Hand-over after my visit to the machine-tool customer.

They load lathes and mills by hand and want a floor-mounted six-axis industrial robot arm to do it behind guards. Two of their dealers want the same arm, so plan for 300 a year. It should sell in the middle of the market: not the cheapest, but no luxury either.

What it has to do:
- Carry 6 kg, gripper included, with the load's centre up to 100 mm in front of the tool flange.
- Reach 1,440 mm forward from the base axis to the wrist's bending axis.
- Return to a point within 0.1 mm.
- Turn at 180°/s or more at base, shoulder and elbow, and 300°/s or more at the three wrist axes.
- Travel: base ±150°; upper arm 100° forward and 75° back from upright; elbow ±150° from straight, because the cells are tight; forearm roll ±160°; wrist bend ±120°; tool ±300°.
- Run two shifts for six years, about 24,000 hours.

Where it lives: indoors, in coolant mist and chips, IP54. The arm's own cables may not hang outside, since they catch on machine doors.

What it must fit:
- Grippers with the ISO 9409-1-31.5-4-M5 face.
- A plinth top of 400 by 250 mm for the foot. Leads may leave at the back.
- A separate 230 V control cabinet, which is somebody else's job.

Handling and safety:
- No more than 65 kg. It goes in by crane, and must hang upright and stand by itself until it is bolted down.
- It must hold its load when the power fails.
- The last arm they had was driven past its end of travel at the base and was scrapped. At base and shoulder such a crash should cost a small part, changed from outside.

The designer's answer:

**What the shoulder has to hold**

The worst static case is the arm stretched level. I split the reach as 160 mm from base axis to shoulder, then two links of 640 mm: 160 + 640 + 640 = 1,440. The flange lies 98 mm beyond the wrist's bending axis and the load's centre 100 mm further, so the load alone asks 6 × 9.81 × 1.478 = 87 N m at the shoulder. With my estimate of the links' own weight that comes to about 238 N m. At the elbow the load takes 6 × 9.81 × 0.838 = 49 N m. Forearm and hand, some 6.3 kg, would add 40 N m even if all of it sat at the wrist. That makes 89 N m.

**Folding the elbow**

An elbow that folds 150° leaves 30° between the links. If both lie in one plane, a 110 mm and a 75 mm tube still overlap 170 mm away from the elbow axis, so the upper arm would need a long fork. I set the forearm 175 mm to the side instead. The tubes then pass with 82 mm between them, and the wrist's cap clears the shoulder's cap by 37 mm. The elbow can go to ±173°. The price is twist in the upper arm, and a rule for the controller: near full fold the hand must point outward, because rolled inward it would strike the upper arm.

The wrist is one-sided for the same reason. The hand hangs 92 mm beside the forearm and passes its socket with 3 mm to spare, so it bends ±135°. A fork would have to reach round the hand's tail.

**Gears with a hole through them**

An ordinary planetary gear with one arcminute of play gives 0.42 mm at 1,440 mm, four times the allowance. I buy strain wave units with crossed-roller bearings. They come hollow, which also settles the cables: everything runs inside, through the axes.

A servo in line with the gear would close that hole. Ring motors on every axis would keep it open, but each needs its own bearings, brake and encoder, too dear four times over. So axes 1 to 4 get stock servos beside the axis, with a toothed belt to the gear's hollow input. In the wrist there is no room beside the axis, and there I accept ring motors, built as two equal cartridges.

| Axis | Motor and gearing | Lasting / peak | Needed | Speed |
|---|---|---|---|---|
| 1, 2 | 2.39 N m, belt 24:36, 120:1 | 280 / 459 N m | 238 N m (axis 2) | 200°/s |
| 3 | 1.27 N m, belt 20:30, 120:1 | 115 / 167 N m | 89 N m | 200°/s |
| 4 | 0.48 N m, belt 22:40, 50:1 | 17.9 / 34 N m | 15.3 N m | 400°/s |
| 5 | 0.3 N m, 100:1 | 16 / 37 N m | about 12.5 N m | 356°/s |
| 6 | 0.3 N m, 50:1 | 10 / 23 N m | little, load on the axis | 600°/s |

Axis 2 checks as 2.39 × 1.5 × 120 × 0.7 = 301 N m, so 280 is safe. Axis 4 is the tight one. With the forearm level, the wrist bent square to it and rolled to the worst angle, the load stands 218 mm off the roll axis and takes 12.9 N m, and the hand about 2.4 more. A gripper that also sits well off the tool axis would use up the rest.

All six axes have spring-applied brakes. At the shoulder 3.2 × 1.5 × 120 = 576 N m stands against 238, at the elbow 270 against 89, at the roll 44 against 15.3 and at the bend 50 against 12.5.

**Links**

At 300 a year a die-casting tool doesn't pay, and the housings are too hollow to mill from solid. Pedestal, turret, arm ends, elbow, wrist and hand are sand castings in A356-T6 with cores. Walls run from 8 mm in the pedestal to 5 mm at the wrist, and down to 4 mm in the two hoods, which are cast too. The arm castings are parted through their axes, and only faces, bores, holes and zero notches are machined.

Between the castings I use drawn 6061-T6 tube, 110 × 4 and 75 × 3. It is lighter than a cast link and its length costs nothing to change. The ends are turned and bored true, bonded and screwed into their sockets in a jig that sets the axes parallel or square. With the screw holes taken out, the peak torques give about 20 MPa in the upper tube's end and 23 MPa in the forearm's. Three times that at a hole's edge, 69 MPa, is still under the alloy's fatigue strength of some 97 MPa. Stiffness sets the diameters. Rings bonded inside the ends give the screws thread, which a 3 mm wall can't.

The forearm comes off as one piece at a turned flange behind its socket, with eight M4 screws. Covers over round openings are turned, flat ones are laser-cut, and gaskets are cut from NBR sheet, so none needs a tool.

The foot is 346 by 216 mm with four M12 bolts on 172 by 188. The shoulder's peak plus about 50 N m for its offset pulls 509 / 0.172 = 3 kN on two bolts. The sideways jerk of a fast start, at shoulder height, adds to that, but even double, 3 kN a bolt, is light duty for M12, which in class 8.8 has a proof load of 49 kN.

**The harness**

Twelve cables feed six motors and six encoders, and ten of them climb through axis 1 in a 17.3 mm bundle. The gear's input there turns at up to 4,000 rpm, so a guide tube of 29 mm bore, fixed to the slow output, keeps the cables off it. Slit rubber discs grip the bundle, and the twist is spread between them: 170° over 490 mm at the base is 347° a metre. Axes 4 and 5 share 980 mm, with a loose coil in the forearm for the cables that go on to axis 6. Nothing passes axis 6, so the tool turns ±360° and the flange is closed against coolant.

The harness has three looms, which meet in latching couplings behind the shoulder cap and the elbow cap. Behind the service cover, such couplings join the power leads.

**Crashes, coolant and the crane**

At base and shoulder a 22 mm bar of soft steel with a polyurethane sleeve stops the arm one degree past the controller's limit. One set screw holds it, reached from outside. At the shoulder the peak torque and the weight of the stretched arm put (459 + 238) / 0.101 = 6.9 kN on the bar, 63.5 mm from its seat. That is 438 N m, and in S235, with 225 MPa at this thickness, the section would fold at 397 N m. The shoulder's bar is therefore S355, which yields at 345 MPa and folds at 397 × 345 / 225 = 609 N m. At the base 459 / 0.128 = 3.6 kN, 70 mm from the seat, makes only 251 N m, and S235 will do. The shoulder's bar is blackened and the base's zinc-plated, so that nobody swaps them.

The harder bar also hits harder. In folding it puts 609 / 0.0635 = 9.6 kN on the arm's ear and presses its 40 mm seat at up to 147 MPa. The casting yields at about 165 MPa, which leaves too little for a bar that is stronger than its grade promises. A stronger seat, and the hub's wall behind the ears, have still to be worked out; the model doesn't have them. Under the 438 N m the shoulder bar's own skin still yields, at 421 MPa reckoned elastically. The base's reaches 241 MPa against 225. A hard push at full torque may leave a slight set in either. In a crash the base's bar bends, pressing its seat at only 93 MPa, and is replaced; the shoulder's is sure to do so only in a stronger seat.

A lip seal closes each turning gap, O-rings the faces and gaskets the covers. Two M10 eye bolt threads, in turret and arm head, serve the crane. The arm is folded for lifting so that its weight hangs between them and then stands over the foot.

**Putting it together**

The base gear, turntable and turret are joined on the bench with the base loom in them, lowered into the pedestal and screwed from inside. The servo and belt follow from below, before the floor cover goes on. Then the arm goes up link by link. The wrist cartridges are built and shimmed on the bench. Last come the upper looms, couplings and covers. Notches across each seam take a 4 mm key to zero the axis.

**Check against the brief**

- Load: met on lasting torque at every axis, with the estimated link weights and the load centred on the tool axis. Axis 4 has the least in hand.
- Reach: met, 1,440 mm.
- Repeatability: to be tested.
- Speeds: met, 200°/s at the three main axes and at least 356°/s at the wrist.
- Travel: met. Base ±170°, upper arm 120° and 85°, elbow ±173° with the hand outward, roll ±180°, bend ±135°, tool ±360°.
- Life: to be tested. I estimate 33,000 hours for the shoulder gear in a handling cycle; the cables are less certain.
- IP54: to be tested.
- Own cables inside: met.
- Flange face and plinth: met. Four M5 on a 31.5 mm circle, and a foot of 346 by 216 mm on 400 by 250.
- 230 V cabinet: met, all motors are wound for it.
- Mass: my estimate is 54 to 58 kg, to be weighed.
- Hanging and standing unbolted: to be tested.
- Holding without power: met.
- Cheap crash repair: missed at the shoulder so far. The bar changes from outside and stands the full torque, but its seat may yield before it folds. At the base the bar folds first. How much energy either absorbs is to be tested.
- Price: not costed. Parts and work at 300 a year have still to be set against mid-market arms.

Some weak spots stay open. The harness runs through the belts, so changing a belt means unplugging a loom and zeroing again. It also parts the axis from its brake, which sits in the servo, and the arm could drop on the fitter. A lock for the open joint has to be designed; the model has none. The service instructions, not yet written, must also have the arm head hung from the crane by its eye bolt before belt 2 is touched, and the forearm hung plumb before belts 3 and 4. Axis 5 must be threaded with bare contacts, which are clicked into their plugs afterwards. Axes 3 to 6 have no hard stops and rely on the controller. An overrun at axes 3 to 5 could tear the harness, so stops or safety-rated limits must be settled before release. No air or signal line reaches the gripper inside the arm, so those must run outside, where machine doors can catch them too. I must ask the buyer whether that will do; if not, the arm needs lines inside and a way through axis 6.

design.py (build123d, millimetres) builds the pieces and their assembly, and ends with product, the parts list, where each made piece names the folder of its shop programs. Its other words: bodies: what moves as one, the first standing still; joins: how the copies of a body hold; joints: a tree, each at 0 in the pose drawn; couples: gears, screws, belts and cables; cables: drawn only; order: each copy with the way it comes from, and how far; show: about six seconds of the product at work; stands: false if it is held, hung or bolted down; mounted: what a wall, door or bench holds; carries: the load of its use; yearly: how many are made in a year; spec: the ratings, loads, sizes and flows of such a product; drives: what moves each axis; tools: tool points with their payload; unit: two parts of one bought reducer or screw. Part 1 of 4:

FILE: design.py
"""Six-axis industrial arm with tubular links: 6 kg payload, 1,440 mm reach, forearm set sideways."""

import math
from bisect import bisect
from collections import namedtuple
from functools import cache
from itertools import accumulate, groupby

from build123d import *


# ---------------------------------------------------------------- skeleton
SHOULDER_AHEAD, SHOULDER_HEIGHT, ARM_ASIDE = 160, 530, 83
UPPER_ARM, FOREARM, FOREARM_ASIDE, HAND_ASIDE, FLANGE_REACH = 640, 640, 175, 92, 98
ARM_LEAN = 6
TURRET_LEAN = 30  # the axis 2 servo lies this far below level, toward the pedestal
TURNTABLE_HEIGHT = 345
SOCKET_FACE, ELBOW_FACE, ROLL_FACE, SWING_FACE, FLANGE_THICK = 71, 52, 142, 45, 24  # from each link's centre to its reducer
SEAM = 1.5  # running gap between two links
PLAY, WIDE_PLAY, GRIP = 0.04, 0.16, 0.02  # on the diameter: of a pilot, of the turret's spigot, of a press fit
LEAD_IN = 0.5
EDGE_BREAK = 0.4  # milled round each machined face of a casting
GASKET_SHEET, GASKET = 1.5, 1.2  # under every cover, as cut and as screwed down
STOCK = 4  # machining stock on cast faces
DRAFT = 2
SWEEP, REACH_FORWARD, REACH_BACK, ELBOW_FOLD, ROLL, BEND, TWIST = 170, 120, 85, 173, 180, 135, 360  # travel of the axes

# ---------------------------------------------------------------- screws
PITCH = {2.5: 0.45, 3: 0.5, 4: 0.7, 5: 0.8, 6: 1.0, 8: 1.25, 10: 1.5}
CLEAR = {2.5: 2.9, 3: 3.4, 4: 4.5, 5: 5.5, 6: 6.6, 8: 9}
HEAD = {2.5: 4.5, 3: 5.5, 4: 7, 5: 8.5, 6: 10, 8: 13, 10: 16}  # ISO 4762
KEY = {2.5: 2, 3: 2.5, 4: 3, 5: 4, 6: 5, 8: 6, 10: 8}
CONE_HEAD = 2.24  # ISO 10642, times the thread
WASHER = {3: (3.2, 7, 0.5), 4: (4.3, 9, 0.8), 5: (5.3, 10, 1)}  # ISO 7089
DOWEL_LENGTH, DOWEL_SUNK = 16, 7  # ISO 2338; one clocks each reducer's case, each output and the turret
# The dowels of axes 1 to 3 stand far from their pilots, and are diamond pins. Their lands lie across the radius: they clock the
# reducer, and with the pilot's play take up 0.09 either way in the distance between the two
DIAMOND_LAND, DIAMOND_UNDER, DIAMOND_FLANK = 1, 0.02, 30  # the lands' width, the head's size under the shank's, the flanks' angle
DIAMOND_LENGTH, DIAMOND_SUNK = 17, 7.5  # nearly fills its two blind holes, whose floors keep it in place
Ring = namedtuple("Ring", "circle count m length")  # a circle of screws
# Cap screws are class 12.9, the others 10.9; all go in with medium thread locker, which also seals the threads that pass a wall.

# ---------------------------------------------------------------- drives
# A drive's frame: z along the axis toward the output, z = 0 on the reducer's mounting face, x toward the servo.
# Hollow strain wave units with a crossed-roller bearing. seal: its width; ring: the O-ring's bore;
# seat: thickness of the wall that carries the unit.
Reducer = namedtuple("Reducer", "size d flange height hub pilot boss boss_height shaft bore cam seal ring seat fixing output")
LARGE = Reducer(32, 142, 26, 45, 115, 85, 120, 8, 45, 36, 81, 8, 108, 17, Ring(132, 12, 5, 35), Ring(100, 16, 5, 25))
MEDIUM = Reducer(25, 110, 22, 39, 90, 60, 92, 7, 38, 29, 63, 7, 83, 15, Ring(102, 12, 4, 30), Ring(77, 16, 4, 20))
SMALL = Reducer(20, 90, 19, 34, 72, 45, 72, 6, 30, 21, 50, 6, 63, 12, Ring(84, 12, 3, 25), Ring(56, 12, 3, 16))
FLAT = Reducer(17, 80, 9, 22, 64, 22, 62, 0, 16, 12, 42, 6, 39, 12, Ring(74, 8, 3, 20), Ring(31, 6, 4, 16))
GUIDE_TUBES = {LARGE: (33, 29), MEDIUM: (26, 22), SMALL: (19, 16), FLAT: (11, 9.4)}  # take the cables through: outside, bore
PILOT_HEIGHT, COLLAR, SEAL_OVER, CASE_OVER, GUIDE_GRIP = 3, 2, 3, 0.6, 0.08
# Axis 1 goes in with the turret on it, through its seal, and is screwed from inside the pedestal.
BASE_SEAL = (150, 170, 8)  # bore, outside, width
WEAR_SLEEVE, SLEEVE_GRIP = (149, 14), 0.08  # hardened, under the seal's lip, which runs 5 from its end: bore and width
BASE_SEAT, BACK_FACE, BACK_FACE_WIDTH = 13, 144, 6  # the wall under the screws' heads, and the recess that faces it
RING_CORD, RING_GROOVE = 1.5, (2, 1.2)  # the groove's width and depth
# Servos with brake and absolute encoder; the faces are the usual 80, 60 and 40 mm frames.
Servo = namedtuple("Servo", "watts torque rpm brake side length flange pilot shaft reach key fixing")
SERVO_80 = Servo(750, 2.39, 6000, 3.2, 80, 150, 8, 70, 19, 35, 6, Ring(90, 4, 5, 16))
SERVO_60 = Servo(400, 1.27, 6000, 1.5, 60, 125, 6, 50, 14, 30, 5, Ring(70, 4, 4, 12))
SERVO_40 = Servo(150, 0.48, 6700, 0.48, 40, 116, 5, 30, 8, 25, 3, Ring(46, 4, 3, 10))
# A servo's plate lies on a thick horseshoe, which is screwed to the reducer's back and fills the rest of the housing's pilot
# bore; its screws are tightened once it lies there. Its faces get heat paste: the servo's heat goes this way into the casting,
# over which it stands some 30 K at the lasting torque. sunk: the depth of its screws' heads.
Adapter = namedtuple("Adapter", "d bore fixing sunk")
ADAPTER_ANGLES, ADAPTER_PLAY = (112.5, 180, -112.5), 0.2  # the paste fills its play in the bore
# HTD belt stages. teeth: on the servo and on the reducer; plate: thickness of the motor plate; screws: hold it on the adapter.
Stage = namedtuple("Stage", "unit servo pitch teeth belt width plate screws adapter")
STAGES = {
    "Large": Stage(LARGE, SERVO_80, pitch=5, teeth=(24, 36), belt=265, width=12, plate=9, screws=Ring(80, 4, 5, 20),
                   adapter=Adapter(104, 66, Ring(88, 3, 5, 40), 6)),
    "Medium": Stage(MEDIUM, SERVO_60, pitch=5, teeth=(20, 30), belt=215, width=12, plate=7, screws=Ring(68, 4, 4, 16),
                    adapter=Adapter(84, 56, Ring(70, 3, 4, 35), 5)),
    "Small": Stage(SMALL, SERVO_40, pitch=3, teeth=(22, 40), belt=186, width=6, plate=6, screws=Ring(53, 4, 3, 12),
                   adapter=Adapter(68, 45, Ring(57, 3, 3, 30), 3.5)),
}
PITCH_LINE = {5: 0.57, 3: 0.38}  # from the pulley's tips to the belt's cords
GROOVE = {5: (3.2, 2.2, 0.5), 3: (2.1, 1.3, 0.3)}  # width and depth between two teeth, and the radius of their tips
BELT_BACK = {5: 1.7, 3: 1.2}
PLATE_ANGLES, TENSION_TRAVEL, HUB_OVER, HUB_LENGTH, SHAFT_FLAT = (85, 140, -140, -85), 3, 5, 9, 0.8
SET_SCREW, SET_LENGTH = 4, 6
PLUG_HEIGHT, PLUG_PLACES = 9, (0.62, 0.87)  # power and encoder sockets, along the servo
# Wrist cartridge: frameless motor 50 x 16, two bearings 6803, two shaft seals, brake, magnet ring and encoder board.
SLEEVE_FLANGE, SLEEVE_END, SLEEVE_SPIGOT, SHIELD_END = 5, 30, 65, 37
STATOR_D, STATOR_BORE, ROTOR_D, ROTOR_BORE, MOTOR_FROM, MOTOR_TO = 50, 34, 33, 26, 10, 26
BEARING_BORE, BEARING_D, BEARING_WIDTH, BEARING_PLACES = 17, 26, 5, (7, 33)
# A crest-to-crest wave spring lies behind the rear bearing, which floats. It is squeezed by 3, so that 0.35 of tolerance
# either way leaves 71 to 89 N; the wave generator's thrust is 44 at most.
PRELOAD_GAP, WAVE_WASHER, PRELOAD = 2.5, (21, 25.8, 5.5), 80  # its room; bore, outside and free height; newtons
WAVE_STRIP, WAVE_TURNS, WAVES = 0.3, 3, 4  # 27 N/mm
# The gear's grease is shut in by a seal in the sleeve, one on the shaft's nose and an O-ring under the case.
INPUT_SEAL, NOSE_SEAL = (BEARING_BORE, 23, 3), (14, 20, 3)  # bore, outside, width
# The shaft's front end is hardened for their lips. The lips' tracks and the seats of bearings and wave generator are
# plunge-ground, each up to a relief at its shoulder
SHAFT_HRC, SHAFT_HARD_LENGTH, SHAFT_RELIEF = 55, 18, (1, 0.2)  # the relief's width and depth
CASE_RING, CASE_CORD, CASE_GROOVE = 67, 1, (1.35, 0.8)
BRAKE_D, BRAKE_END, SHAFT_TIP, SHAFT_NOSE = 46, 52, 11, 15
BOARD_PLACE, BOARD_THICK, BOARD_BORE = 58, 1.6, 14
MAGNET_D, MAGNET_BORE, MAGNET_THICK, MASTER_TRACK, NONIUS_TRACK = 30, 14, 4, 26, 19
SHAFT_END = BOARD_PLACE - 1.3  # the sensors are 0.9 high and stand 0.4 off the magnet ring
# That gap is set in each cartridge: the ring's height over the brake is measured, and shims from 0.3 to 1.7, in steps of 0.1,
# are chosen to go under the board's spacers.
SHIM = (3, 6, 1)  # bore, outside, middle thickness
SPACER = BOARD_PLACE - BRAKE_END - SHIM[2]
# The motor's coupling lies across the board's back, in a clip on one of its screws.
MOTOR_COUPLING, MOTOR_CLIP_SCREW = (7, 25), (2.5, 20)  # diameter and length
MOTOR_CLIP_WALL, MOTOR_CLIP_WIDTH, MOTOR_CLIP_REACH = 1, 6, 7.5  # reach: from the screw to the coupling's axis
BUSH_D, BUSH_LAP, BUSH_NOSE, BUSH_ROUND = 13, 2.5, 2, 1.4  # rounds the guide tube's mouth behind the board
SHIELD_SCREWS, BRAKE_SCREWS, BOARD_SCREWS = Ring(55, 4, 2.5, 12), Ring(39, 3, 2.5, 20), Ring(39, 3, 2.5, 12)
SOCKET_CIRCLE, SOCKET_ANGLES = 29, {"encoder": 180, "brake": 45, "thermistor": -45}  # the board's three sockets
MOTOR_LEAD, GROMMET_D, GROMMET_BORE, GROMMET_SQUEEZE = (26, 0), 6, 5, 0.3  # where the motor's leads pass the end shield
RATIOS = (120, 120, 120, 50, 100, 50)
# Tool flange to ISO 9409-1-31.5-4-M5
TOOL_RIM, TOOL_RECESS, TOOL_DEPTH, TOOL_PIN, TOOL_FOOT, TOOL_NECK, TOOL_RIM_HEIGHT = 40, 20, 6, 5, 7, 43, 6
TOOL_SCREWS, FLANGE_SCREWS = Ring(31.5, 4, 5, 8), Ring(50, 8, 3, 12)
STOP_BAR, STOP_LENGTH, STOP_SUNK, STOP_BOSS, STOP_SCREW = 22, 133, 40, 38, (6, 8)
BUFFER_D, BUFFER_LENGTH, OVERRUN = 28, 45, 1  # overrun: degrees from the controller's limit to the buffer
STOP_RADII, BASE_STOP_ANGLE = (128, 101), 25
# Zero notches: a pair across each seam takes a 4 mm gauge key, with the upper arm upright and the rest as drawn
# but the forearm square to it.
NOTCH_WIDTH, NOTCH_LENGTH = 4, 5
# Two eye bolts lift the robot by turret and arm head. With the upper arm 10 degrees back and the forearm folded 145 from
# straight, it hangs upright and stands unbolted
EYE_THREAD, EYE_SEAT, EYE_SUNK, EYE_DEPTH, BLANK_LENGTH = 10, 26, 4, 17, 12  # DIN 580 M10 has a collar of 25

# ---------------------------------------------------------------- pedestal
FOOT_FRONT, FOOT_BACK, FOOT_WIDTH, FOOT_THICK, FOOT_CORNER = 114, 232, 216, 18, 8
COLUMN_R, BOX_BACK, BOX_WIDTH, BOX_HEIGHT, BOX_EDGE, PEDESTAL_WALL, PEDESTAL_DRAFT = 96, 229, 160, 285, 5, 8, 1.05
ANCHOR_X, ANCHOR_Y, ANCHOR_HOLE, ANCHOR_PAD, PAD_DEPTH, PAD_CUTTER = 86, 94, 14, 28, 2, 16  # M12 floor bolts on washers
FOOT_PIN, FOOT_PINS = 8, [(-106, 0), (200, 95)]
# The cover in the underside and its screws
FLOOR_RECESS, FLOOR_LAP, FLOOR_STATIONS, FLOOR_ANGLES = 6, 9.5, (85, 150), (95, 150)
# The axis 1 servo and its belt come out through the window in the back
PANEL_FACE, PANEL_SIZE, PANEL_THICK, PANEL_CORNER = BOX_BACK - 6, (128, 246), 2, 9
PANEL_HEIGHT, WINDOW_SIZE, PANEL_SCREWS, PANEL_ROWS, BATTERY_RISE = 148, (106, 222), (117, 232), 5, 60
LEAD_SPACING, LEAD_THREAD, LEAD_LENGTH, LEAD_BEND, LEAD_DROP = 36, 25, 114, 12, 84
LEAD_D, LEAD_PLUG, LEAD_PLUG_LENGTH = 14, 30, 34  # the plugs are as large as their contacts need
# No plug fits another lead's socket: each has its own number of poles and its own angle between two keys
LEAD_CODES = {"Power lead": (12, 80), "Arm power lead": (19, 120), "Signal lead": (32, 160)}
LEAD_RECESS, LEAD_KEY = (17, 10), 3
# The battery board also joins the six encoder cables to the signal lead
BATTERY_BOARD, BATTERY_HOLES, SIGNAL_SOCKET = (96, 92), (86, 82), (39, 8)
ENCODER_SOCKETS = {f"encoder {k + 1}": (-30 + 24 * (k % 3), -14 - 20 * (k // 3)) for k in range(6)}
STANDOFF_HEIGHT, STANDOFF_D = 8, 4.2
CELL_ROWS, HOLDER_PEGS, PEG_HOLE = (8, 28), [(-23.25, 6), (23.25, -6)], 2.65  # two AA cell holders
EARTH_STUD, EARTH_PLACE, EARTH_WASHER, EARTH_NUT = 5, (-10, -2), 0.6, 4.7  # on the service cover
EARTH_BOSS, EARTH_BOSS_D, EARTH_SEAT = (144, 42, 244), 16, 20  # the frame's earth point, inside the box
Terminal = namedtuple("Terminal", "stud thick barrel length")
EARTH_LUG, WRIST_LUG = Terminal(EARTH_STUD, 0.8, 4.6, 17), Terminal(2.5, 0.5, 2.2, 9)  # ring terminals
# A hinged clip holds the harness on the floor cover, within reach of the window
BUNDLE_HEIGHT, CLIP_PLACE, CLIP_BORE, CLIP_D, CLIP_WIDTH = 44, (140, -11), 27, 35, 14
INDEX_FACE, INDEX_HEIGHT, INDEX_SIZE, INDEX_THICK, INDEX_SCREWS = 87, 318, (32, 20), 1.5, 22
RATING_PLACE, RATING_SIZE, RATING_SCREWS = (200, 205), (26, 60), 50  # the plate on the box's side

# ---------------------------------------------------------------- turret
# Rows of a sculpted body: place along it, from and to across, from and to along the pull, and four corner radii.
TURNTABLE_R, TURNTABLE_THICK, TURNTABLE_WEB, TURRET_SPIGOT, SPIGOT_HEIGHT = 90, 20, 14, 116, 6
SKIRT_BORE, SKIRT_HEIGHT = 118, 17  # the turntable's skirt carries the seal's wear sleeve
TURRET_FOOT, TURRET_SCREWS, TURRET_SUNK, TURRET_DOWEL = 12, Ring(164, 12, 6, 25), 7, (0, 70)  # screwed from below
# The steel dog that meets the axis 1 stop: its tip and waist as radius and half width, and its two radial screws
DOG_TIP, DOG_WAIST, DOG_BASE, DOG_SPREAD, DOG_SCREWS = (142, 6), (120, 6), 100, 15, Ring(0, 2, 8, 25)
TURRET_WALL, BARREL_BACK, BARREL_RIM, RIM_RELIEF = 7, 127, 84, 88
BARREL_ROWS = [
    (-131, -70, 111, -67, 67, 24, 66, 66, 24),
    (-70, -72, 113, -69, 69, 26, 68, 68, 26),
    (-34, -74, 114.2, -72, 72, 29, 71, 71, 29),
    (0, -82, 115.4, -82, 82, 42, 82, 82, 42),
    (33, -85.6, 116.8, -85.6, 85.6, 46, 85.6, 85.6, 46),
    (40, -84.8, 116, -84.8, 84.8, 46, 84.8, 84.8, 46),
]
NECK_ROWS = [
    (370, -66, 66, -66, 66, 66, 66, 66, 66),
    (388, -80, 60, -68, 63, 70, 70, 70, 75),
    (415, -136, 30, -98, 46, 80, 80, 75, 100),
    (442, -178, -12, -132, 22, 75, 75, 55, 110),
    (472, -206, -48, -146, 11, 70, 70, 36, 70),
    (515, -212, -80, -146, 9, 60, 60, 34, 45),
]
HOOD_LENGTH, HOOD_FLANGE, HOOD_WALL, HOOD_EDGE, HOOD_FACET = 155, 6, 4, 7, (22, 50)
STOP_RELIEF, TURRET_EYE, EYE_BOSS = 40, (-SHOULDER_AHEAD, -103, 602), 23  # room for the axis 2 stop to bend
GREASE_ANGLE, GREASE_PLACE = 140, 28  # grease plug at axis 2
HOOD_OUTLINE = [(-47, -53, 14), (106, -53, 13), (106, 29, 20), (82, 53, 20), (-47, 53, 14)]  # corners and their radii
HOOD_BASE = [(-69, -66, 65), (110, -66, 23), (110, 66, 23), (-69, 66, 65)]
BARREL_OPENING = [(-45, -50, 14), (101, -50, 10), (101, 50, 10), (-45, 50, 14)]
HOOD_SCREWS = [(-60, 0), (8, -60), (76, -60), (76, 60), (8, 60)]

# ---------------------------------------------------------------- upper arm
# Both ends of a tube are turned to "fit" and bored to "bore". Each is bonded and screwed into its sockets, in a jig that holds
# axis 3 parallel to axis 2, and axis 5 square to axis 4 and to the forearm's dowel.
Tube = namedtuple("Tube", "d wall fit bore socket depth insert collar screws")
BOND, INSERT_COLLAR = 0.1, 3  # glue gap on the diameter
UPPER_TUBE = Tube(110, 4, 109, 103, 122, 42, 86, 108, Ring(0, 6, 6, 16))
FORE_TUBE = Tube(75, 3, 74.2, 69.8, 88, 36, 55, 73.5, Ring(0, 8, 4, 16))
# The harness has three looms, which meet in latching couplings, each coded for its axis. The tail half snaps into a bracket and
# the nose is the free plug
Coupling = namedtuple("Coupling", "width height tail nose")
COUPLINGS = {"Main power coupling": Coupling(16, 12, 18, 16), "Power coupling": Coupling(10, 9, 14, 12),
             "Slim power coupling": Coupling(7, 7, 14, 12), "Encoder coupling": Coupling(9, 9, 14, 12)}
COUPLING_PLAY, COUPLING_FLANGE, BARB = 0.3, (1.5, 1), (0.65, 3)  # flange and barb: how far they stand out, and their length
# A bracket is bent from sheet: a foot, and a stem that carries a head. stem: half its width; head: across from and to, and up
# from and to; screws: thread, length and half their distance; side: where the tails are
Bracket = namedtuple("Bracket", "stem head screws side spots")
BRACKET_THICK, BRACKET_BEND, BRACKET_FOOT, BRACKET_HOLES = 2, 2, 16, 11
BRACKETS = {
    "Panel bracket": Bracket(30, (-38, 38, 14, 69), (4, 10, 22), 1,
                             {"power 1": (-24, 57), "power 2": (-24, 30), "power 3": (4, 30), "power 4": (4, 57),
                              "power 5": (28, 30), "power 6": (28, 57)}),
    "Shoulder bracket": Bracket(31, (-48, 48, 53, 101), (3, 10, 25), -1,
                                {"power 3": (-37.5, 91), "encoder 5": (-12.5, 91), "encoder 6": (12.5, 91), "power 4": (37.5, 91),
                                 "power 6": (-37.5, 65), "encoder 4": (-12.5, 65), "power 5": (12.5, 65), "encoder 3": (37.5, 65)}),
    "Elbow bracket": Bracket(17, (-35, 11, 38, 83), (3, 10, 11), 1,
                             {"power 5": (1, 49), "encoder 5": (1, 73), "power 6": (-25, 49), "encoder 6": (-25, 73)}),
}
PANEL_SHELF, SHOULDER_SHELF, ELBOW_SHELF = (-14, -40), 17, 14.5  # on the service cover; off axis 2; off axis 3
# Slit rubber discs grip the harness, or only guide it
CLAMP_THICK, CLAMP_SQUEEZE, CLAMP_SLIT, CLAMP_SUNK = 6, 1.2, 1, 11
SLACK_RADIUS, SLACK_TURNS, SLACK_SPAN = 23, 4, (190, 550)  # the axis 6 cables lie in a loose coil along the forearm
SOCKET_TOP, HEAD_BOTTOM, ARM_WALL = 130, 123, 6
HUB_R, HUB_END, HUB_END_R, HUB_WEB, HUB_OPENING = 85, 62, 65, 14, 110
# Height, and the oval's two half axes
SOCKET_SECTIONS = [(10, 56, 68), (45, 59, 70), (75, 60.5, 65), (105, 61, 61), (134, 61, 61)]
SOCKET_ROWS = [(z, -a, a, -b, b, b, b, b, b) for z, a, b in SOCKET_SECTIONS]
# Two ears on the hub meet the axis 2 stop: their root and tip along x, the height of the root and of the tip's land, y from and to
EAR_ROOT, EAR_TIP, EAR_TOP, EAR_LAND, EAR_SIDES = 50, 105, 88, 8, (-22, 4)
ARM_BLEND, ELBOW_BLEND, WRIST_BLEND, SWING_BLEND = 10, 2, 6, 3  # where two bodies of a casting meet
HEAD_BACK, HEAD_END, HOOD_SEAT = 62, 101, 28  # the hood's screws bear so far from its rim
HEAD_ROWS = [
    (-105, -57, 82, -51, 51, 12, 36, 36, 12),
    (-62, -59, 84, -53, 53, 13, 38, 38, 13),
    (10, -62, 84, -55, 55, 14, 46, 46, 14),
    (50, -70, 84, -64, 64, 32, 62, 62, 32),
    (82, -75, 80, -75, 75, 68, 75, 75, 68),
    (104, -75, 75, -75, 75, 75, 75, 75, 75),
    (125.5, -73, 73, -73, 73, 73, 73, 73, 73),
]
THROAT = [(61, -72, 150), (47, -10), (0, -10)]  # the socket narrows into the head
HEAD_OPENING = [(-46, -22, 12), (-14, -44, 12), (44, -44, 12), (56, -33, 12), (78, -33, 8),
                (78, 33, 8), (56, 33, 12), (44, 44, 12), (-14, 44, 12), (-46, 22, 12)]
ELBOW_HOOD_OUTLINE = [(-58.5, -52.5, 38), (83, -52.5, 13), (83, 52.5, 13), (-58.5, 52.5, 38)]
HEAD_SCREWS, HEAD_EYE, HEAD_EYE_PAD = [(-36, -37), (68, -42), (68, 42), (-36, 37)], (0, 77, 82), 11

# ---------------------------------------------------------------- elbow, forearm and wrist
ELBOW_BACK, ELBOW_SIDE, ELBOW_BOSS, ELBOW_WEB, ELBOW_OPENING, ELBOW_WALL = 56, 50, 54, 12, 86, 5
ELBOW_ROWS = [
    (-144.5, -52.5, 52.5, -52.5, 52.5, 52.5, 52.5, 52.5, 52.5),
    (-122, -54, 54, -54, 57, 52, 52, 54, 54),
    (-104, -53, 53, -54, 74, 33, 33, 53, 53),
    (-86, -50, 50, -52, 82, 14, 14, 47, 47),
    (0, -47, 47, -48, 82, 12, 12, 30, 30),
    (60, -46, 46, -46, 80, 12, 12, 22, 22),
]
REAR_OPENING, REAR_COVER, REAR_MIDDLE, REAR_THICK, REAR_SCREWS = (102, 66), (118, 86), 19, 3, (84, 76)
FORE_SOCKET_END, FORE_SOCKET_FOOT, FORE_SOCKET_RIM, FORE_SOCKET_CONE = 193, 105, 5, 16
ROLL_WEB, ROLL_SPIGOT, ROLL_WELL, ROLL_DOWEL, ROLL_SCREWS, ROLL_SCALLOP = 11, 68, 63, (-41.5, 0), Ring(97, 8, 4, 12), 8.5
WRIST_R, WRIST_BACK, WRIST_BACK_R, WRIST_SOCKET, WRIST_OPENING, WRIST_WALL = 47, 45, 41, 87, 66, 5
SWING_R, SWING_TOP, SWING_TOP_R, SWING_BOSS, SWING_WEB = 45, 39, 39, 35, 9
SWING_SIDE, SWING_PAD, SWING_WINDOW, SWING_OPENING = 42, 28, 40, 62
# Round covers: diameter, height of the dome and of the hollow under it, the opening that centres it, screws
Cap = namedtuple("Cap", "d height ceiling opening screws")
CAPS = {
    "Shoulder cap": Cap(2 * HUB_END_R, 12, 5, HUB_OPENING, Ring(120, 6, 4, 12)),
    "Elbow cap": Cap(2 * ELBOW_BOSS, 12, 5, ELBOW_OPENING, Ring(97, 4, 4, 12)),
    "Wrist cap": Cap(2 * WRIST_BACK_R, 16, 10, WRIST_OPENING, Ring(73, 4, 3, 10)),
    "Hand cap": Cap(2 * SWING_TOP_R, 16, 8, SWING_OPENING, Ring(69, 4, 3, 10)),
    "Window cap": Cap(2 * SWING_PAD, 9, 3, SWING_WINDOW, Ring(47, 4, 3, 10)),
}
CAP_SEAT, CAP_SPIGOT, CAP_WALL = 4, 3, 3

# ---------------------------------------------------------------- frames
ARM = Pos(-SHOULDER_AHEAD, ARM_ASIDE, SHOULDER_HEIGHT) * Rot(0, ARM_LEAN, 0)
ARM_HEAD = ARM * Pos(0, 0, UPPER_ARM)
ELBOW = Pos(ARM_HEAD.position + Vector(0, FOREARM_ASIDE, 0))
WRIST = ELBOW * Pos(-FOREARM, 0, 0)
HAND = WRIST * Pos(0, HAND_ASIDE, 0)
X, Y, Z = Vector(1, 0, 0), Vector(0, 1, 0), Vector(0, 0, 1)
# Each reducer's mounting face, in the coordinates of the housing that carries it
SEAT_1 = Plane(Z * (TURNTABLE_HEIGHT - LARGE.height), X, Z)
SEAT_2 = Plane((-SHOULDER_AHEAD, ARM_ASIDE - SOCKET_FACE - LARGE.height, SHOULDER_HEIGHT), X.rotate(Axis.Y, TURRET_LEAN), Y)
SEAT_3 = Plane(Y * (FOREARM_ASIDE - ELBOW_FACE - MEDIUM.height), Z, Y)
SEAT_4 = Plane(X * (SMALL.height - ROLL_FACE), Z, -X)
SEAT_5 = Plane(Y * (HAND_ASIDE - SWING_FACE - FLAT.height), X, Y)
SEAT_6 = Plane(Z * (FLANGE_THICK + FLAT.height - FLANGE_REACH), -Y, -Z)
# The face that each output carries, in the coordinates of the link that it moves
SOCKET_MOUNT = Plane(Y * -SOCKET_FACE, Z, Y)
ELBOW_MOUNT = Plane(Y * -ELBOW_FACE, Z, Y)
SWING_MOUNT = Plane(Y * -SWING_FACE, Z, Y)
# The brackets stand on the webs of those faces
SHOULDER_FOOT = Plane((0, HUB_WEB - SOCKET_FACE, SHOULDER_SHELF), X, Y)
ELBOW_FOOT = Plane((-ELBOW_SHELF, ELBOW_WEB - ELBOW_FACE, 0), Z, Y)
SEATS = [SEAT_1.location, SEAT_2.location, ARM_HEAD * SEAT_3.location,
         ELBOW * SEAT_4.location, WRIST * SEAT_5.location, HAND * SEAT_6.location]
MOUNTS = [SEATS[0] * Pos(0, 0, LARGE.height), ARM * SOCKET_MOUNT.location, ELBOW * ELBOW_MOUNT.location,
          SEATS[3] * Pos(0, 0, SMALL.height), HAND * SWING_MOUNT.location, SEATS[5] * Pos(0, 0, FLAT.height)]


# ---------------------------------------------------------------- sculpted bodies
def section(x, y0, y1, z0, z1, radii, slope):
    """A rounded outline across X. Both halves lean in from z = 0, the parting, by slope."""
    middle, half, edges = (y0 + y1) / 2, (y1 - y0) / 2, []
    for high, corners in ((z1, radii[:2]), (z0, (radii[3], radii[2]))):
        quarters = []
        for r, side in zip(corners, (1, -1)):
            a, b = min(r, half), min(r, abs(high))
            turns = [k * math.pi / 120 for k in range(61)]
            path = [(half, 0), *((half - a + a * math.cos(t), abs(high) - b + b * math.sin(t)) for t in turns), (0, abs(high))]
            lean = slope * min(1, (abs(high) - b) / 8)
            quarters.append([Vector(x, middle + side * u * (1 - lean * v / half), math.copysign(v, high)) for u, v in path])
        fine = quarters[0] + quarters[1][::-1]
        run = [0, *accumulate((q - p).length for p, q in zip(fine, fine[1:]))]
        spots = [(bisect(run, s := run[-1] * k / 24) - 1, s) for k in range(1, 24)]
        points = [fine[0], *(fine[i] + (fine[i + 1] - fine[i]) * ((s - run[i]) / (run[i + 1] - run[i])) for i, s in spots),
                  fine[-1]]
        ways = [Vector(0, -slope, way * math.copysign(1, high)).normalized() * (run[-1] / 24) for way in (1, -1)]
        edges.append(Edge.make_spline(points, ways, parameters=list(range(25)), scale=False))
    return Wire(edges)


def row_at(rows, x):
    """The row at x, on curves that pass through the given rows and never overshoot them."""
    rates = [[(v - u) / (b[0] - a[0]) for u, v in zip(a, b)] for a, b in zip(rows, rows[1:])]
    slopes = [rates[0], *([2 * p * q / (p + q) if p * q > 0 else 0 for p, q in zip(a, b)] for a, b in zip(rates, rates[1:])),
              rates[-1]]
    k = min(max(bisect([r[0] for r in rows], x) - 1, 0), len(rates) - 1)
    h = rows[k + 1][0] - rows[k][0]
    t = (x - rows[k][0]) / h
    return [(1 + 2 * t) * (1 - t) ** 2 * a + t * (1 - t) ** 2 * h * p + t * t * (3 - 2 * t) * b + t * t * (t - 1) * h * q
            for a, b, p, q in zip(rows[k], rows[k + 1], slopes[k], slopes[k + 1])]


def body(rows, at, wall=0, span=None, draft=DRAFT, count=16):
    """A smooth solid along the X of the plane "at"; with wall, the room inside it."""
    first, last = span or (rows[0][0], rows[-1][0])
    wires = []
    for k in range(count):
        x = first + (last - first) * k / (count - 1)
        row, ahead = row_at(rows, x), row_at(rows, x + 0.1)
        sides = [row[i] + way * wall * math.hypot(1, (ahead[i] - row[i]) / 0.1) for i, way in ((1, 1), (2, -1), (3, 1), (4, -1))]
        wires.append(at * section(x, *sides, [r - wall for r in row[5:]], math.tan(math.radians(draft))))
    return Solid.make_loft(wires)


# ---------------------------------------------------------------- sketches and features
def outline(corners, plane=Plane.XY):
    """A sketch through corners (u, v), or (u, v, radius) where they are rounded."""
    with BuildSketch(plane) as sketch:
        with BuildLine():
            Polyline(*[c[:2] for c in corners], close=True)
        make_face()
        for corner in corners:
            if len(corner) == 3:
                fillet(sketch.vertices().sort_by_distance(corner[:2])[0], corner[2])
    return sketch.sketch


def spin(profile, at=Plane.XY, mode=Mode.ADD):
    """Revolves a profile of (radius, height) about the plane's Z."""
    revolve(outline(profile, Plane(at.origin, at.x_dir, -at.y_dir)), Axis(at.origin, at.z_dir), mode=mode)


def tube(inner, outer, low, high, edge=0):
    """The profile of a ring, by its diameters; edge chamfers its outside."""
    r, R = inner / 2, outer / 2
    outside = [(R - edge, low), (R, low + edge), (R, high - edge), (R - edge, high)] if edge else [(R, low), (R, high)]
    return [(r, low), *outside, (r, high)]


def rounded(size, radius, middle=(0, 0)):
    return [(middle[0] + a * size[0] / 2, middle[1] + b * size[1] / 2, radius) for a, b in ((-1, -1), (1, -1), (1, 1), (-1, 1))]


def drawn_in(corners, inset):
    """A rounded outline that runs counter-clockwise, smaller all round by inset."""
    sides = [(Vector(*b[:2]) - Vector(*a[:2])).normalized() for a, b in zip(corners[-1:] + corners, corners + corners[:1])]
    moves = [Z.cross(p + q) * (inset / (1 + p.dot(q))) for p, q in zip(sides, sides[1:])]
    return [(x + move.X, y + move.Y, r - inset * math.copysign(1, p.cross(q).Z))
            for (x, y, r), move, p, q in zip(corners, moves, sides, sides[1:])]


def drafted(corners, plane, height, inset=0, draft=1.1):
    """A prism that narrows away from its plane."""
    return loft([outline(drawn_in(corners, inset + abs(h) * math.tan(math.radians(draft))), plane.offset(h))
                 for h in (0, height)], ruled=True, mode=Mode.PRIVATE)


def corners_of(size, middle=(0, 0)):
    return [c[:2] for c in rounded(size, 0, middle)]


def polar(radius, angle, middle=(0, 0)):
    return middle[0] + radius * math.cos(math.radians(angle)), middle[1] + radius * math.sin(math.radians(angle))


def around(ring, start=None, middle=(0, 0)):
    start = 180 / ring.count if start is None else start
    return [polar(ring.circle / 2, start + 360 * k / ring.count, middle) for k in range(ring.count)]


def turned_over(plane):
    return Plane(plane.origin, plane.x_dir, -plane.z_dir)


def mirrored(spots):
    """The same spots, seen from the other side of their plane."""
    return [(s[0], -s[1], *s[2:]) for s in spots]


# Holes go down from a plane whose Z points out of the metal.
# thread: (size, depth); mouth: (diameter, depth), or (diameter, 0) for a countersink.
Holes = namedtuple("Holes", "plane spots d depth thread mouth reamed through", defaults=(None, None, False, False))
# A stepped bore: (diameter, depth) from the mouth inward.
Bore = namedtuple("Bore", "plane steps")


def tapped(plane, spots, m, screw_depth):
    """Blind threads for screws that go in so far."""
    thread = math.ceil(2 * (screw_depth + 1.6 * PITCH[m])) / 2
    return Holes(plane, spots, round(m - PITCH[m], 2), math.ceil(2 * (thread + 2 * PITCH[m])) / 2, (m, thread))


def tapped_through(plane, spots, m, depth):
    return Holes(plane, spots, round(m - PITCH[m], 2), depth, (m, depth), through=True)


def clearance(plane, spots, m, depth, mouth=None):
    return Holes(plane, spots, CLEAR[m], depth, None, mouth, through=True)


def drill(*groups):
    cutters = []
    for h in groups:
        r = h.d / 2
        wall = [(h.thread[0] / 2, 0), (h.thread[0] / 2, -h.thread[1]), (r, -h.thread[1])] if h.thread else [(r, 0)]
        if h.mouth:
            R, sunk = h.mouth[0] / 2, h.mouth[1]
            shank = wall[0][0]
            wall = [(R, 2), (R, -sunk), (shank, -sunk if sunk else shank - R), *wall[1:]]
        floor = [(r, -h.depth), (0, -h.depth - (0 if h.through else 0.6 * r))]
        if h.through and h.thread:
            wall, floor = wall[:-1], floor[1:]
        with BuildPart(mode=Mode.PRIVATE) as cutter:
            spin([(0, wall[0][1]), *wall, *floor])
        cutters += [cutter.part.moved(h.plane.location * Pos(*spot)) for spot in h.spots]
    add(cutters, mode=Mode.SUBTRACT)


def bore_wall(steps):
    """The wall of a stepped bore, with a lead-in at each mouth."""
    wall, top = [], 0
    for d, depth in steps:
        wall += [(d / 2 + LEAD_IN, -top), (d / 2, -top - LEAD_IN), (d / 2, -depth)]
        top = depth
    return wall


def bore(*bores):
    for b in bores:
        wall = bore_wall(b.steps)
        spin([(0, 0), *wall, (0, wall[-1][1])], b.plane, Mode.SUBTRACT)


def face_off(plane, corners=None):
    """Mills the stock off a face."""
    extrude(outline(corners or corners_of((800, 800)), plane), 2 * STOCK, plane.z_dir, mode=Mode.SUBTRACT)


def rim_of(unit, seat):
    return seat.offset(unit.height - SEAM)


def reducer_bore(unit, seat, flange=0, over=(SEAL_OVER, CASE_OVER)):
    """The seal's seat, the counterbore for a reducer, and the H7 pilot under it."""
    depth = unit.height - SEAM + flange
    return Bore(rim_of(unit, seat), [(unit.d + over[0], unit.seal + 1), (unit.d + over[1], depth),
                                     (unit.boss, depth + unit.seat + 1)])


def dowel_of(unit):
    return 4 if unit.size > 20 else 3


def case_dowel(unit):
    return polar(unit.fixing.circle / 2, 90 / unit.fixing.count)


def output_dowel(unit):
    return (FLANGE_SCREWS if unit == FLAT else unit.output).circle / 2, 0


def dowel_seat(plane, spot, d):
    """The dowel is pressed in here, and slides into its mate."""
    return Holes(plane, [spot], d - GRIP, DOWEL_SUNK + 1, reamed=True)


def dowel_way(plane, spot, d):
    return Holes(plane, [spot], d + GRIP, DOWEL_LENGTH - DOWEL_SUNK + 1, reamed=True)


def case_dowel_seat(unit, seat, flange=0):
    return dowel_seat(seat.offset(-flange), case_dowel(unit), dowel_of(unit))


def output_dowel_seat(unit, mount):
    return dowel_seat(turned_over(mount), output_dowel(unit), dowel_of(unit))


def reducer_threads(unit, seat, flange=0):
    return tapped(seat.offset(-flange), around(unit.fixing), unit.fixing.m, unit.fixing.length - unit.flange - flange)


def collar_of(unit):
    return unit.shaft + 8 if unit != FLAT else unit.bore + 4


def way_of(unit):
    """A link's bore for the guide tube: the acetal ones are pressed in, the wrist's aluminium one is bonded."""
    return GUIDE_TUBES[unit][0] + (BOND if unit == FLAT else -GUIDE_GRIP)


def output_steps(unit, web):
    """Recess for a reducer's output pilot and the guide tube's collar, and the tube's seat."""
    return [(unit.pilot, PILOT_HEIGHT + 0.5), (collar_of(unit) + 0.4, PILOT_HEIGHT + COLLAR + 0.1), (way_of(unit), web)]


def output_holes(unit, mount, web):
    return clearance(turned_over(mount), around(unit.output), unit.output.m, web)


def screw_seat(opening, mount, web):
    """The spot face on which the output's screws bear, cut through the cap's opening."""
    spin(tube(0, opening - 1, web, web + 12), mount, Mode.SUBTRACT)


def bracket_spots(name):
    return [(side * BRACKETS[name].screws[2], -BRACKET_HOLES) for side in (-1, 1)]


def bracket_threads(name, foot, web):
    """Tapped from the floor of the output's recess, inside the O-ring."""
    left = web - PILOT_HEIGHT - 0.5
    return tapped_through(turned_over(foot.offset(-left)), mirrored(bracket_spots(name)), BRACKETS[name].screws[0], left)


def socket_bore(size, mouth):
    return Bore(mouth, [(size.fit + BOND, size.depth)])


def radial(size, mouth, d):
    """The places of the screws round a tube's socket, on the diameter d."""
    middle = mouth.offset(-size.depth / 2)
    ways = [middle.x_dir.rotate(Axis((0, 0, 0), middle.z_dir), (k + 0.5) * 360 / size.screws.count)
            for k in range(size.screws.count)]
    return [Plane(middle.origin + way * d / 2, middle.z_dir, way) for way in ways]


def countersink(m):
    return round(CONE_HEAD * m + 2 * LEAD_IN, 1), 0


def socket_holes(size, mouth):
    return [clearance(p, [(0, 0)], size.screws.m, (size.socket - size.fit) / 2 + 1, countersink(size.screws.m))
            for p in radial(size, mouth, size.socket)]


def cap_bore(name, face, depth):
    return Bore(face, [(CAPS[name].opening, depth)])


def cap_threads(name, face):
    screws = CAPS[name].screws
    return tapped(face, around(screws), screws.m, screws.length - CAP_SEAT)


# A zero notch in a face: its plane's X points outward along it, from its round end out to the rim.
Notch = namedtuple("Notch", "plane inner outer depth")


def notch(face, toward, inner, outer, depth=NOTCH_LENGTH):
    return Notch(Plane(face.origin, toward, face.z_dir), inner, outer + NOTCH_WIDTH, depth)


def mill_notches(*notches):
    for n in notches:
        with BuildSketch(n.plane) as slot:
            with Locations(((n.inner + n.outer) / 2, 0)):
                SlotOverall(n.outer - n.inner, NOTCH_WIDTH)
        extrude(slot.sketch, -n.depth, mode=Mode.SUBTRACT)


def stop_holes(root, toward, wall):
    """The seat of a stop bar, and its set screw, which comes in through so thick a wall."""
    side = Plane(root.origin - root.z_dir * STOP_SUNK / 2 + toward * (STOP_BAR / 2 + wall), root.z_dir, toward)
    return {"stop": Holes(root, [(0, 0)], STOP_BAR, STOP_SUNK + 1, reamed=True),
            "stop screw": tapped_through(side, [(0, 0)], STOP_SCREW[0], wall + 1)}


# ---------------------------------------------------------------- pedestal
FLOOR = turned_over(Plane.XY)
COLUMN_TOP = rim_of(LARGE, SEAT_1)
PANEL = Plane((PANEL_FACE, 0, PANEL_HEIGHT), Y, X)
PANEL_SPOTS = [(side * PANEL_SCREWS[0] / 2, PANEL_SCREWS[1] * (k / (PANEL_ROWS - 1) - 0.5))
               for side in (-1, 1) for k in range(PANEL_ROWS)]
PANEL_SPOTS += [(0, side * PANEL_SCREWS[1] / 2) for side in (-1, 1)]  # keep the gasket shut along the short edges
BASE_STOP, EARTH_FACE = Plane((*polar(STOP_RADII[0], BASE_STOP_ANGLE), BOX_HEIGHT)), Plane(EARTH_BOSS, -Z, X)
SEAT_BACK = turned_over(SEAT_1.offset(-BASE_SEAT))
INDEX = Plane((0, -INDEX_FACE, INDEX_HEIGHT), X, -Y)
INDEX_SPOTS = [(side * INDEX_SCREWS / 2, 0) for side in (-1, 1)]
RATING = Plane((RATING_PLACE[0], (RATING_PLACE[1] + STOCK) * math.tan(math.radians(PEDESTAL_DRAFT)) - BOX_WIDTH / 2,
                RATING_PLACE[1]), X, -Y.rotate(Axis.X, -PEDESTAL_DRAFT))
RATING_SPOTS = [(0, side * RATING_SCREWS / 2) for side in (-1, 1)]
FLOOR_SEAT = FLOOR.offset(-FLOOR_RECESS)
# The floor cover laps the opening all round; the gasket's window follows the opening.
FLOOR_R, FLOOR_W, FLOOR_L = (v - PEDESTAL_WALL + FLOOR_LAP for v in (COLUMN_R, BOX_WIDTH / 2, BOX_BACK - 4))
FLOOR_SIDE = [(-FLOOR_R, -FLOOR_R, FLOOR_R - 0.5), (28, -FLOOR_R, 60), (56, -FLOOR_W, 30), (FLOOR_L, -FLOOR_W, 16)]
FLOOR_COVER = FLOOR_SIDE + mirrored(FLOOR_SIDE[::-1])
FLOOR_SPOTS = [*(polar(FLOOR_R - FLOOR_LAP / 2, a) for a in FLOOR_ANGLES),
               *((x, FLOOR_W - FLOOR_LAP / 2) for x in FLOOR_STATIONS), (FLOOR_L - FLOOR_LAP / 2, FLOOR_W / 2)]
FLOOR_SPOTS += mirrored(FLOOR_SPOTS)
ANCHORS = corners_of((2 * ANCHOR_X, 2 * ANCHOR_Y))
PAD_SIDES = [Plane((0, side * (ANCHOR_Y - ANCHOR_PAD / 2), FOOT_THICK - PAD_DEPTH + PAD_CUTTER / 2), X, Y * side)
             for side in (-1, 1)]  # the bolts' seats are milled from the sides
PEDESTAL_BORE = reducer_bore(LARGE, SEAT_1, over=(BASE_SEAL[1] - LARGE.d, BASE_SEAL[0] + 3 - LARGE.d))
PEDESTAL_NOTCH = notch(COLUMN_TOP, -Y, TURNTABLE_R - 3, TURNTABLE_R)
PEDESTAL_HOLES = {
    "floor bolts": Holes(FLOOR, ANCHORS, ANCHOR_HOLE, FOOT_THICK, through=True),
    "floor pins": Holes(FLOOR, mirrored(FOOT_PINS), FOOT_PIN, FOOT_THICK + 3, reamed=True, through=True),
    "floor cover": tapped(FLOOR_SEAT, FLOOR_SPOTS, 4, 7),
    "reducer": clearance(SEAT_1, around(LARGE.fixing, 0), LARGE.fixing.m, LARGE.seat),
    "dowel": case_dowel_seat(LARGE, SEAT_1),
    "service cover": tapped_through(PANEL, PANEL_SPOTS, 4, 13),
    "earth": tapped(EARTH_FACE, [(0, 0)], EARTH_STUD, 9),
    **stop_holes(BASE_STOP, Y, 10.5),
    "index plate": tapped(INDEX, INDEX_SPOTS, 3, 4.5),
    "rating plate": tapped_through(RATING, RATING_SPOTS, 3, PEDESTAL_WALL + 1),
}


def pedestal_shell(inset, top, box_top, back):
    """Column and box, drawn in by inset."""
    with BuildPart() as shell:
        plan = rounded((back, BOX_WIDTH - 2 * inset), BOX_EDGE + 5, (back / 2, 0))
        extrude(outline(plan, Plane.XY.offset(-STOCK)), box_top + STOCK, taper=PEDESTAL_DRAFT)
        fillet(shell.faces().sort_by(Axis.Z)[-1].edges(), BOX_EDGE)
        slope = math.tan(math.radians(PEDESTAL_DRAFT))
        spin([(0, -STOCK), (COLUMN_R - inset, -STOCK), (COLUMN_R - inset - slope * (top + STOCK), top, 3), (0, top)], Plane.XY)
    return shell.part


@cache
def pedestal_skin():
    with BuildPart() as skin:
        add(pedestal_shell(0, COLUMN_TOP.origin.Z + STOCK, BOX_HEIGHT, BOX_BACK))
        plan = rounded((FOOT_FRONT + FOOT_BACK, FOOT_WIDTH), FOOT_CORNER, ((FOOT_BACK - FOOT_FRONT) / 2, 0))
        extrude(outline(plan, Plane.XY.offset(-STOCK)), FOOT_THICK + STOCK, taper=DRAFT)
        level = skin.faces().filter_by(Plane.XY).filter_by_position(Axis.Z, FOOT_THICK - 1, FOOT_THICK + 1)[0]
        fillet(level.inner_wires()[0].edges(), 3)
    return skin.part


@cache
def pedestal_room():
    with BuildPart() as room:
        add(pedestal_shell(PEDESTAL_WALL, SEAT_1.origin.Z - LARGE.seat, BOX_HEIGHT - PEDESTAL_WALL, BOX_BACK - PEDESTAL_WALL - 4))
        boss = rounded((STOP_BOSS, 2 * STOP_BOSS), STOP_BOSS / 2 - 1, (0, STOP_BOSS / 2))
        extrude(outline(boss, BASE_STOP), STOP_SUNK + 15, -Z, mode=Mode.SUBTRACT)
        spin(tube(0, EARTH_BOSS_D, -STOP_BOSS / 2 - 5, 2), EARTH_FACE, Mode.SUBTRACT)
    return room.part


def make_pedestal():
    with BuildPart() as pedestal:
        add(pedestal_skin())
        add(pedestal_room(), mode=Mode.SUBTRACT)
        face_off(FLOOR)
        face_off(FLOOR_SEAT, drawn_in(FLOOR_COVER, -0.5))
        face_off(COLUMN_TOP)
        bore(PEDESTAL_BORE)
        spin(tube(0, BACK_FACE, 0, BACK_FACE_WIDTH), SEAT_BACK, Mode.SUBTRACT)
        spin(tube(0, EARTH_SEAT, 0, 3), EARTH_FACE, Mode.SUBTRACT)
        mill_notches(PEDESTAL_NOTCH)
        for side in PAD_SIDES:
            for x in (-ANCHOR_X, ANCHOR_X):
                with BuildSketch(side):
                    with Locations((x, 0)):
                        SlotCenterToCenter(ANCHOR_PAD, PAD_CUTTER)
                extrude(amount=ANCHOR_PAD + 5, mode=Mode.SUBTRACT)
        face_off(PANEL, rounded([v + 1 for v in PANEL_SIZE], PANEL_CORNER))
        extrude(outline(rounded(WINDOW_SIZE, PANEL_CORNER), PANEL), -20, mode=Mode.SUBTRACT)
        face_off(INDEX, corners_of((80, INDEX_SIZE[1] + 1)))
        drill(*PEDESTAL_HOLES.values())
    return pedestal.part


# ---------------------------------------------------------------- turret
TURRET_BOTTOM = turned_over(Plane.XY.offset(TURNTABLE_HEIGHT + TURNTABLE_THICK))
TURRET_TOP = turned_over(TURRET_BOTTOM).offset(TURRET_FOOT)
TURRET_RIM, TURRET_BACK = rim_of(LARGE, SEAT_2), turned_over(SEAT_2.offset(-BARREL_BACK))
DOG_ANGLE = BASE_STOP_ANGLE + 180
TURRET_SPOTS = around(TURRET_SCREWS, DOG_ANGLE)
SHOULDER_STOP_ANGLE = 180 - (REACH_FORWARD - REACH_BACK) / 2  # from upright, toward the back
SHOULDER_STOP = Plane(TURRET_RIM.origin + Z.rotate(Axis.Y, SHOULDER_STOP_ANGLE) * STOP_RADII[1], X, Y)
TURRET_NOTCH = notch(TURRET_RIM, -X, BARREL_RIM - 3, BARREL_RIM + 1)
BARREL_FRAME, NECK_FRAME = Plane(SEAT_2.origin, SEAT_2.z_dir, SEAT_2.y_dir), Plane((0, 0, 0), Z, Y)
GREASE = Plane(SEATS[1] * Rot(0, 0, GREASE_ANGLE) * Pos(HUB_R, 0, GREASE_PLACE) * Rot(0, 90, 0))
TURRET_BORES = {"reducer": reducer_bore(LARGE, SEAT_2),
                "spigot": Bore(TURRET_BOTTOM, [(TURRET_SPIGOT + 2 * RING_GROOVE[0], RING_GROOVE[1]),
                                               (TURRET_SPIGOT, SPIGOT_HEIGHT + 1)])}
TURRET_HOLES = {
    "reducer": reducer_threads(LARGE, SEAT_2),
    "dowel": case_dowel_seat(LARGE, SEAT_2),
    **stop_holes(SHOULDER_STOP, Z.rotate(Axis.Y, SHOULDER_STOP_ANGLE + 45), 9),
    "eye bolt": tapped_through(Plane(TURRET_EYE), [(0, 0)], EYE_THREAD, EYE_BOSS + 1)._replace(mouth=(EYE_SEAT, EYE_SUNK)),
    "grease plug": tapped_through(GREASE, [(0, 0)], 8, 14)._replace(mouth=countersink(8)),
    "hood": tapped(TURRET_BACK, mirrored(HOOD_SCREWS), 4, 8),
    "foot": tapped_through(TURRET_BOTTOM, mirrored(TURRET_SPOTS), TURRET_SCREWS.m, TURRET_FOOT + 2),
    "foot dowel": dowel_way(TURRET_BOTTOM, *mirrored([TURRET_DOWEL]), dowel_of(LARGE)),
}


@cache
def turret_skin():
    with BuildPart() as skin:
        add(body(BARREL_ROWS, BARREL_FRAME, draft=0, count=25))
        add(body(NECK_ROWS, NECK_FRAME))
        spin([(0, 20), (BARREL_RIM + 0.6, 20), (BARREL_RIM, LARGE.height - SEAM + STOCK), (0, LARGE.height - SEAM + STOCK)],
             SEAT_2)
        spin([(0, -TURRET_FOOT - STOCK), (TURNTABLE_R, -TURRET_FOOT - STOCK), (TURNTABLE_R, -1, 2), (0, 3)], TURRET_TOP)
    return skin.part

@cache
def turret_room():
    with BuildPart() as room:
        add(body(NECK_ROWS, NECK_FRAME, TURRET_WALL, (372, 500)))
        spin(tube(0, TURRET_SPIGOT - 6, -STOCK - TURRET_FOOT, 2), TURRET_TOP)
        spin(tube(0, LARGE.d + 2 * TURRET_WALL + 4, -LARGE.seat, 60), SEAT_2, Mode.SUBTRACT)
        spin(tube(0, 2 * (RIM_RELIEF + TURRET_WALL), -TURRET_WALL, 40), TURRET_RIM, Mode.SUBTRACT)
        spin(tube(0, STOP_RELIEF + 2 * TURRET_WALL, -TURRET_WALL, 40), SHOULDER_STOP, Mode.SUBTRACT)
        spin(tube(0, STOP_BOSS, -STOP_SUNK - 13, 0, 4), SHOULDER_STOP, Mode.SUBTRACT)
        add(body(BARREL_ROWS, BARREL_FRAME, TURRET_WALL, (14 - BARREL_BACK, -LARGE.seat), draft=0))
        spin(tube(0, EYE_SEAT + 2, -EYE_BOSS, 0), Plane(TURRET_EYE), Mode.SUBTRACT)
        extrude(outline(BARREL_OPENING, SEAT_2.offset(-BARREL_BACK - STOCK)), STOCK + 20, SEAT_2.z_dir)
    return room.part


def make_turret():
    with BuildPart() as turret:
        add(turret_skin())
        add(turret_room(), mode=Mode.SUBTRACT)
        face_off(TURRET_BOTTOM)
        spin(tube(0, 2 * RIM_RELIEF, 0, 30), TURRET_RIM, Mode.SUBTRACT)
        spin(tube(0, STOP_RELIEF, 0, 30), SHOULDER_STOP, Mode.SUBTRACT)
        face_off(TURRET_BACK)
        mill_notches(TURRET_NOTCH)
        bore(*TURRET_BORES.values())
        drill(*TURRET_HOLES.values())
    return turret.part


# The hood's own frame is the drive's, with z = 0 on its flange.
HOOD_HOLES = clearance(turned_over(Plane.XY.offset(-HOOD_FLANGE)), mirrored(HOOD_SCREWS), 4, HOOD_FLANGE, (12, 2))


def hood_body(inset):
    """A drafted box whose end slopes off behind the servo."""
    slope, knee = math.tan(math.radians(1.1)), HOOD_FACET[1] - HOOD_LENGTH
    levels = [(STOCK, 0), (knee, 0), (inset - HOOD_LENGTH, HOOD_FACET[0])]
    plans = [[(x - back * (x > 0), y, r) for x, y, r in drawn_in(HOOD_OUTLINE, inset + slope * (STOCK - z))]
             for z, back in levels]
    with BuildPart() as box:
        loft([outline(plan, Plane.XY.offset(z)) for plan, (z, _) in zip(plans, levels)], ruled=True)
        fillet(box.faces().sort_by(Axis.Z)[0].edges(), HOOD_EDGE - inset)
    return box.part


@cache
def shoulder_hood_skin():
    with BuildPart() as hood:
        add(hood_body(0))
        add(drafted(HOOD_BASE, Plane.XY.offset(STOCK), -HOOD_FLANGE - STOCK, draft=DRAFT))
        step = hood.faces().filter_by(Plane.XY).filter_by_position(Axis.Z, -HOOD_FLANGE - 1, -HOOD_FLANGE + 1)[0]
        fillet(step.inner_wires()[0].edges(), 2)
    return hood.part


def make_shoulder_hood():
    with BuildPart() as hood:
        add(shoulder_hood_skin())
        add(hood_body(HOOD_WALL), mode=Mode.SUBTRACT)
        face_off(Plane.XY)
        drill(HOOD_HOLES)
    return hood.part


# ---------------------------------------------------------------- upper arm
UPRIGHT, ACROSS = Plane((0, 0, 0), Z, -X), Plane((0, 0, 0), Y, X)  # lofts along z and along y, both pulled along x
AXIS_Y = Plane((0, 0, 0), Z, Y)
HUB_FACE, SOCKET_MOUTH = AXIS_Y.offset(HUB_END), Plane.XY.offset(SOCKET_TOP)
SOCKET_BORES = {
    "output": Bore(turned_over(SOCKET_MOUNT), output_steps(LARGE, HUB_WEB)),
    "cap": cap_bore("Shoulder cap", HUB_FACE, 16),
    "tube": socket_bore(UPPER_TUBE, SOCKET_MOUTH),
}
# The ears' radial faces, in degrees from the tube
EAR_ANGLE = 180 - (REACH_FORWARD + REACH_BACK) / 2 - OVERRUN - math.degrees(math.asin(BUFFER_D / 2 / STOP_RADII[1]))
SOCKET_NOTCH = notch(turned_over(SOCKET_MOUNT), -X, BARREL_RIM - 3, HUB_R)
SOCKET_HOLES = {"output": output_holes(LARGE, SOCKET_MOUNT, HUB_WEB), "dowel": output_dowel_seat(LARGE, SOCKET_MOUNT),
                "cap": cap_threads("Shoulder cap", HUB_FACE),
                "bracket": bracket_threads("Shoulder bracket", SHOULDER_FOOT, HUB_WEB)}


def swell(start, points, at):
    """Revolves a barrel: straight corners, then a curve through points, and back along the axis."""
    with BuildSketch(Plane(at.origin, at.x_dir, -at.y_dir)) as profile:
        with BuildLine():
            Polyline((0, start[0][1]), *start, points[0])
            Spline(*points, tangents=[(0, 1), Vector(*points[-1]) - Vector(*points[-2])])
            Polyline(points[-1], (0, points[-1][1]), (0, start[0][1]))
        make_face()
    revolve(profile.sketch, Axis(at.origin, at.z_dir))


def ear(side):
    """A gusset that tapers away from the parting."""
    sections = []
    for x in (EAR_ROOT, EAR_TIP):
        low, taper = x / math.tan(math.radians(EAR_ANGLE)), (x - EAR_ROOT) * math.tan(math.radians(DRAFT))
        high = EAR_TOP if x == EAR_ROOT else low + EAR_LAND
        size, middle = (EAR_SIDES[1] - EAR_SIDES[0] - 2 * taper, high - low), (sum(EAR_SIDES) / 2, (low + high) / 2)
        sections.append(outline(rounded(size, 3, middle), Plane.YZ.offset(side * x)))
    return loft(sections, ruled=True, mode=Mode.PRIVATE)


@cache
def arm_socket_skin():
    with BuildPart() as skin:
        swell([(HUB_R, -SOCKET_FACE - STOCK)],
              [(HUB_R, -30), (80, 10), (HUB_END_R + 0.3, HUB_END), (HUB_END_R - 1.2, HUB_END + STOCK)], AXIS_Y)
        add(body(SOCKET_ROWS, UPRIGHT, count=10))
        fillet(skin.edges(Select.NEW).sort_by(SortBy.LENGTH)[-1], ARM_BLEND)
        add([ear(side) for side in (-1, 1)])
    return skin.part


@cache
def arm_socket_room():
    with BuildPart() as room:
        inside = HUB_WEB - SOCKET_FACE + 2
        spin([(0, inside), (HUB_R - ARM_WALL, inside, 6), (HUB_R - ARM_WALL, -20, 200), (HUB_END_R - 2, HUB_END - 14, 4),
              (HUB_OPENING / 2 - 3, HUB_END - 11), (HUB_OPENING / 2 - 3, HUB_END + STOCK), (0, HUB_END + STOCK)], AXIS_Y)
        spin(tube(0, UPPER_TUBE.d - 8, 20, SOCKET_TOP + STOCK))
    return room.part


def make_arm_socket():
    with BuildPart() as socket:
        add(arm_socket_skin())
        add(arm_socket_room(), mode=Mode.SUBTRACT)
        for face in (turned_over(SOCKET_MOUNT), HUB_FACE, SOCKET_MOUTH):
            face_off(face)
        screw_seat(HUB_OPENING, SOCKET_MOUNT, HUB_WEB)
        bore(*SOCKET_BORES.values())
        mill_notches(SOCKET_NOTCH)
        drill(*SOCKET_HOLES.values(), *socket_holes(UPPER_TUBE, SOCKET_MOUTH))
    return socket.part


HEAD_RIM, HEAD_FACE = rim_of(MEDIUM, SEAT_3), turned_over(AXIS_Y.offset(-HEAD_BACK))
HEAD_MOUTH = turned_over(Plane.XY.offset(-HEAD_BOTTOM))
HEAD_BORES = {"reducer": reducer_bore(MEDIUM, SEAT_3), "tube": socket_bore(UPPER_TUBE, HEAD_MOUTH)}
HEAD_HOLES = {"reducer": reducer_threads(MEDIUM, SEAT_3), "dowel": case_dowel_seat(MEDIUM, SEAT_3),
              "hood": tapped(HEAD_FACE, mirrored(HEAD_SCREWS), 4, 7),
              "eye bolt": tapped(Plane(HEAD_EYE), [(0, 0)], EYE_THREAD, EYE_DEPTH + EYE_SUNK)._replace(mouth=(EYE_SEAT, EYE_SUNK))}
HEAD_NOTCH = notch(HEAD_RIM, -Z, (MEDIUM.d + SEAL_OVER) / 2 + 2.5, HEAD_ROWS[-1][2], 3)
HOOD_RIM = AXIS_Y.offset(STOCK - HEAD_BACK)
ELBOW_HOOD_HOLES = clearance(turned_over(AXIS_Y.offset(-HEAD_END)), mirrored(HEAD_SCREWS),
                             4, HEAD_END - HEAD_BACK, (8, HEAD_END - HEAD_BACK - HOOD_SEAT))
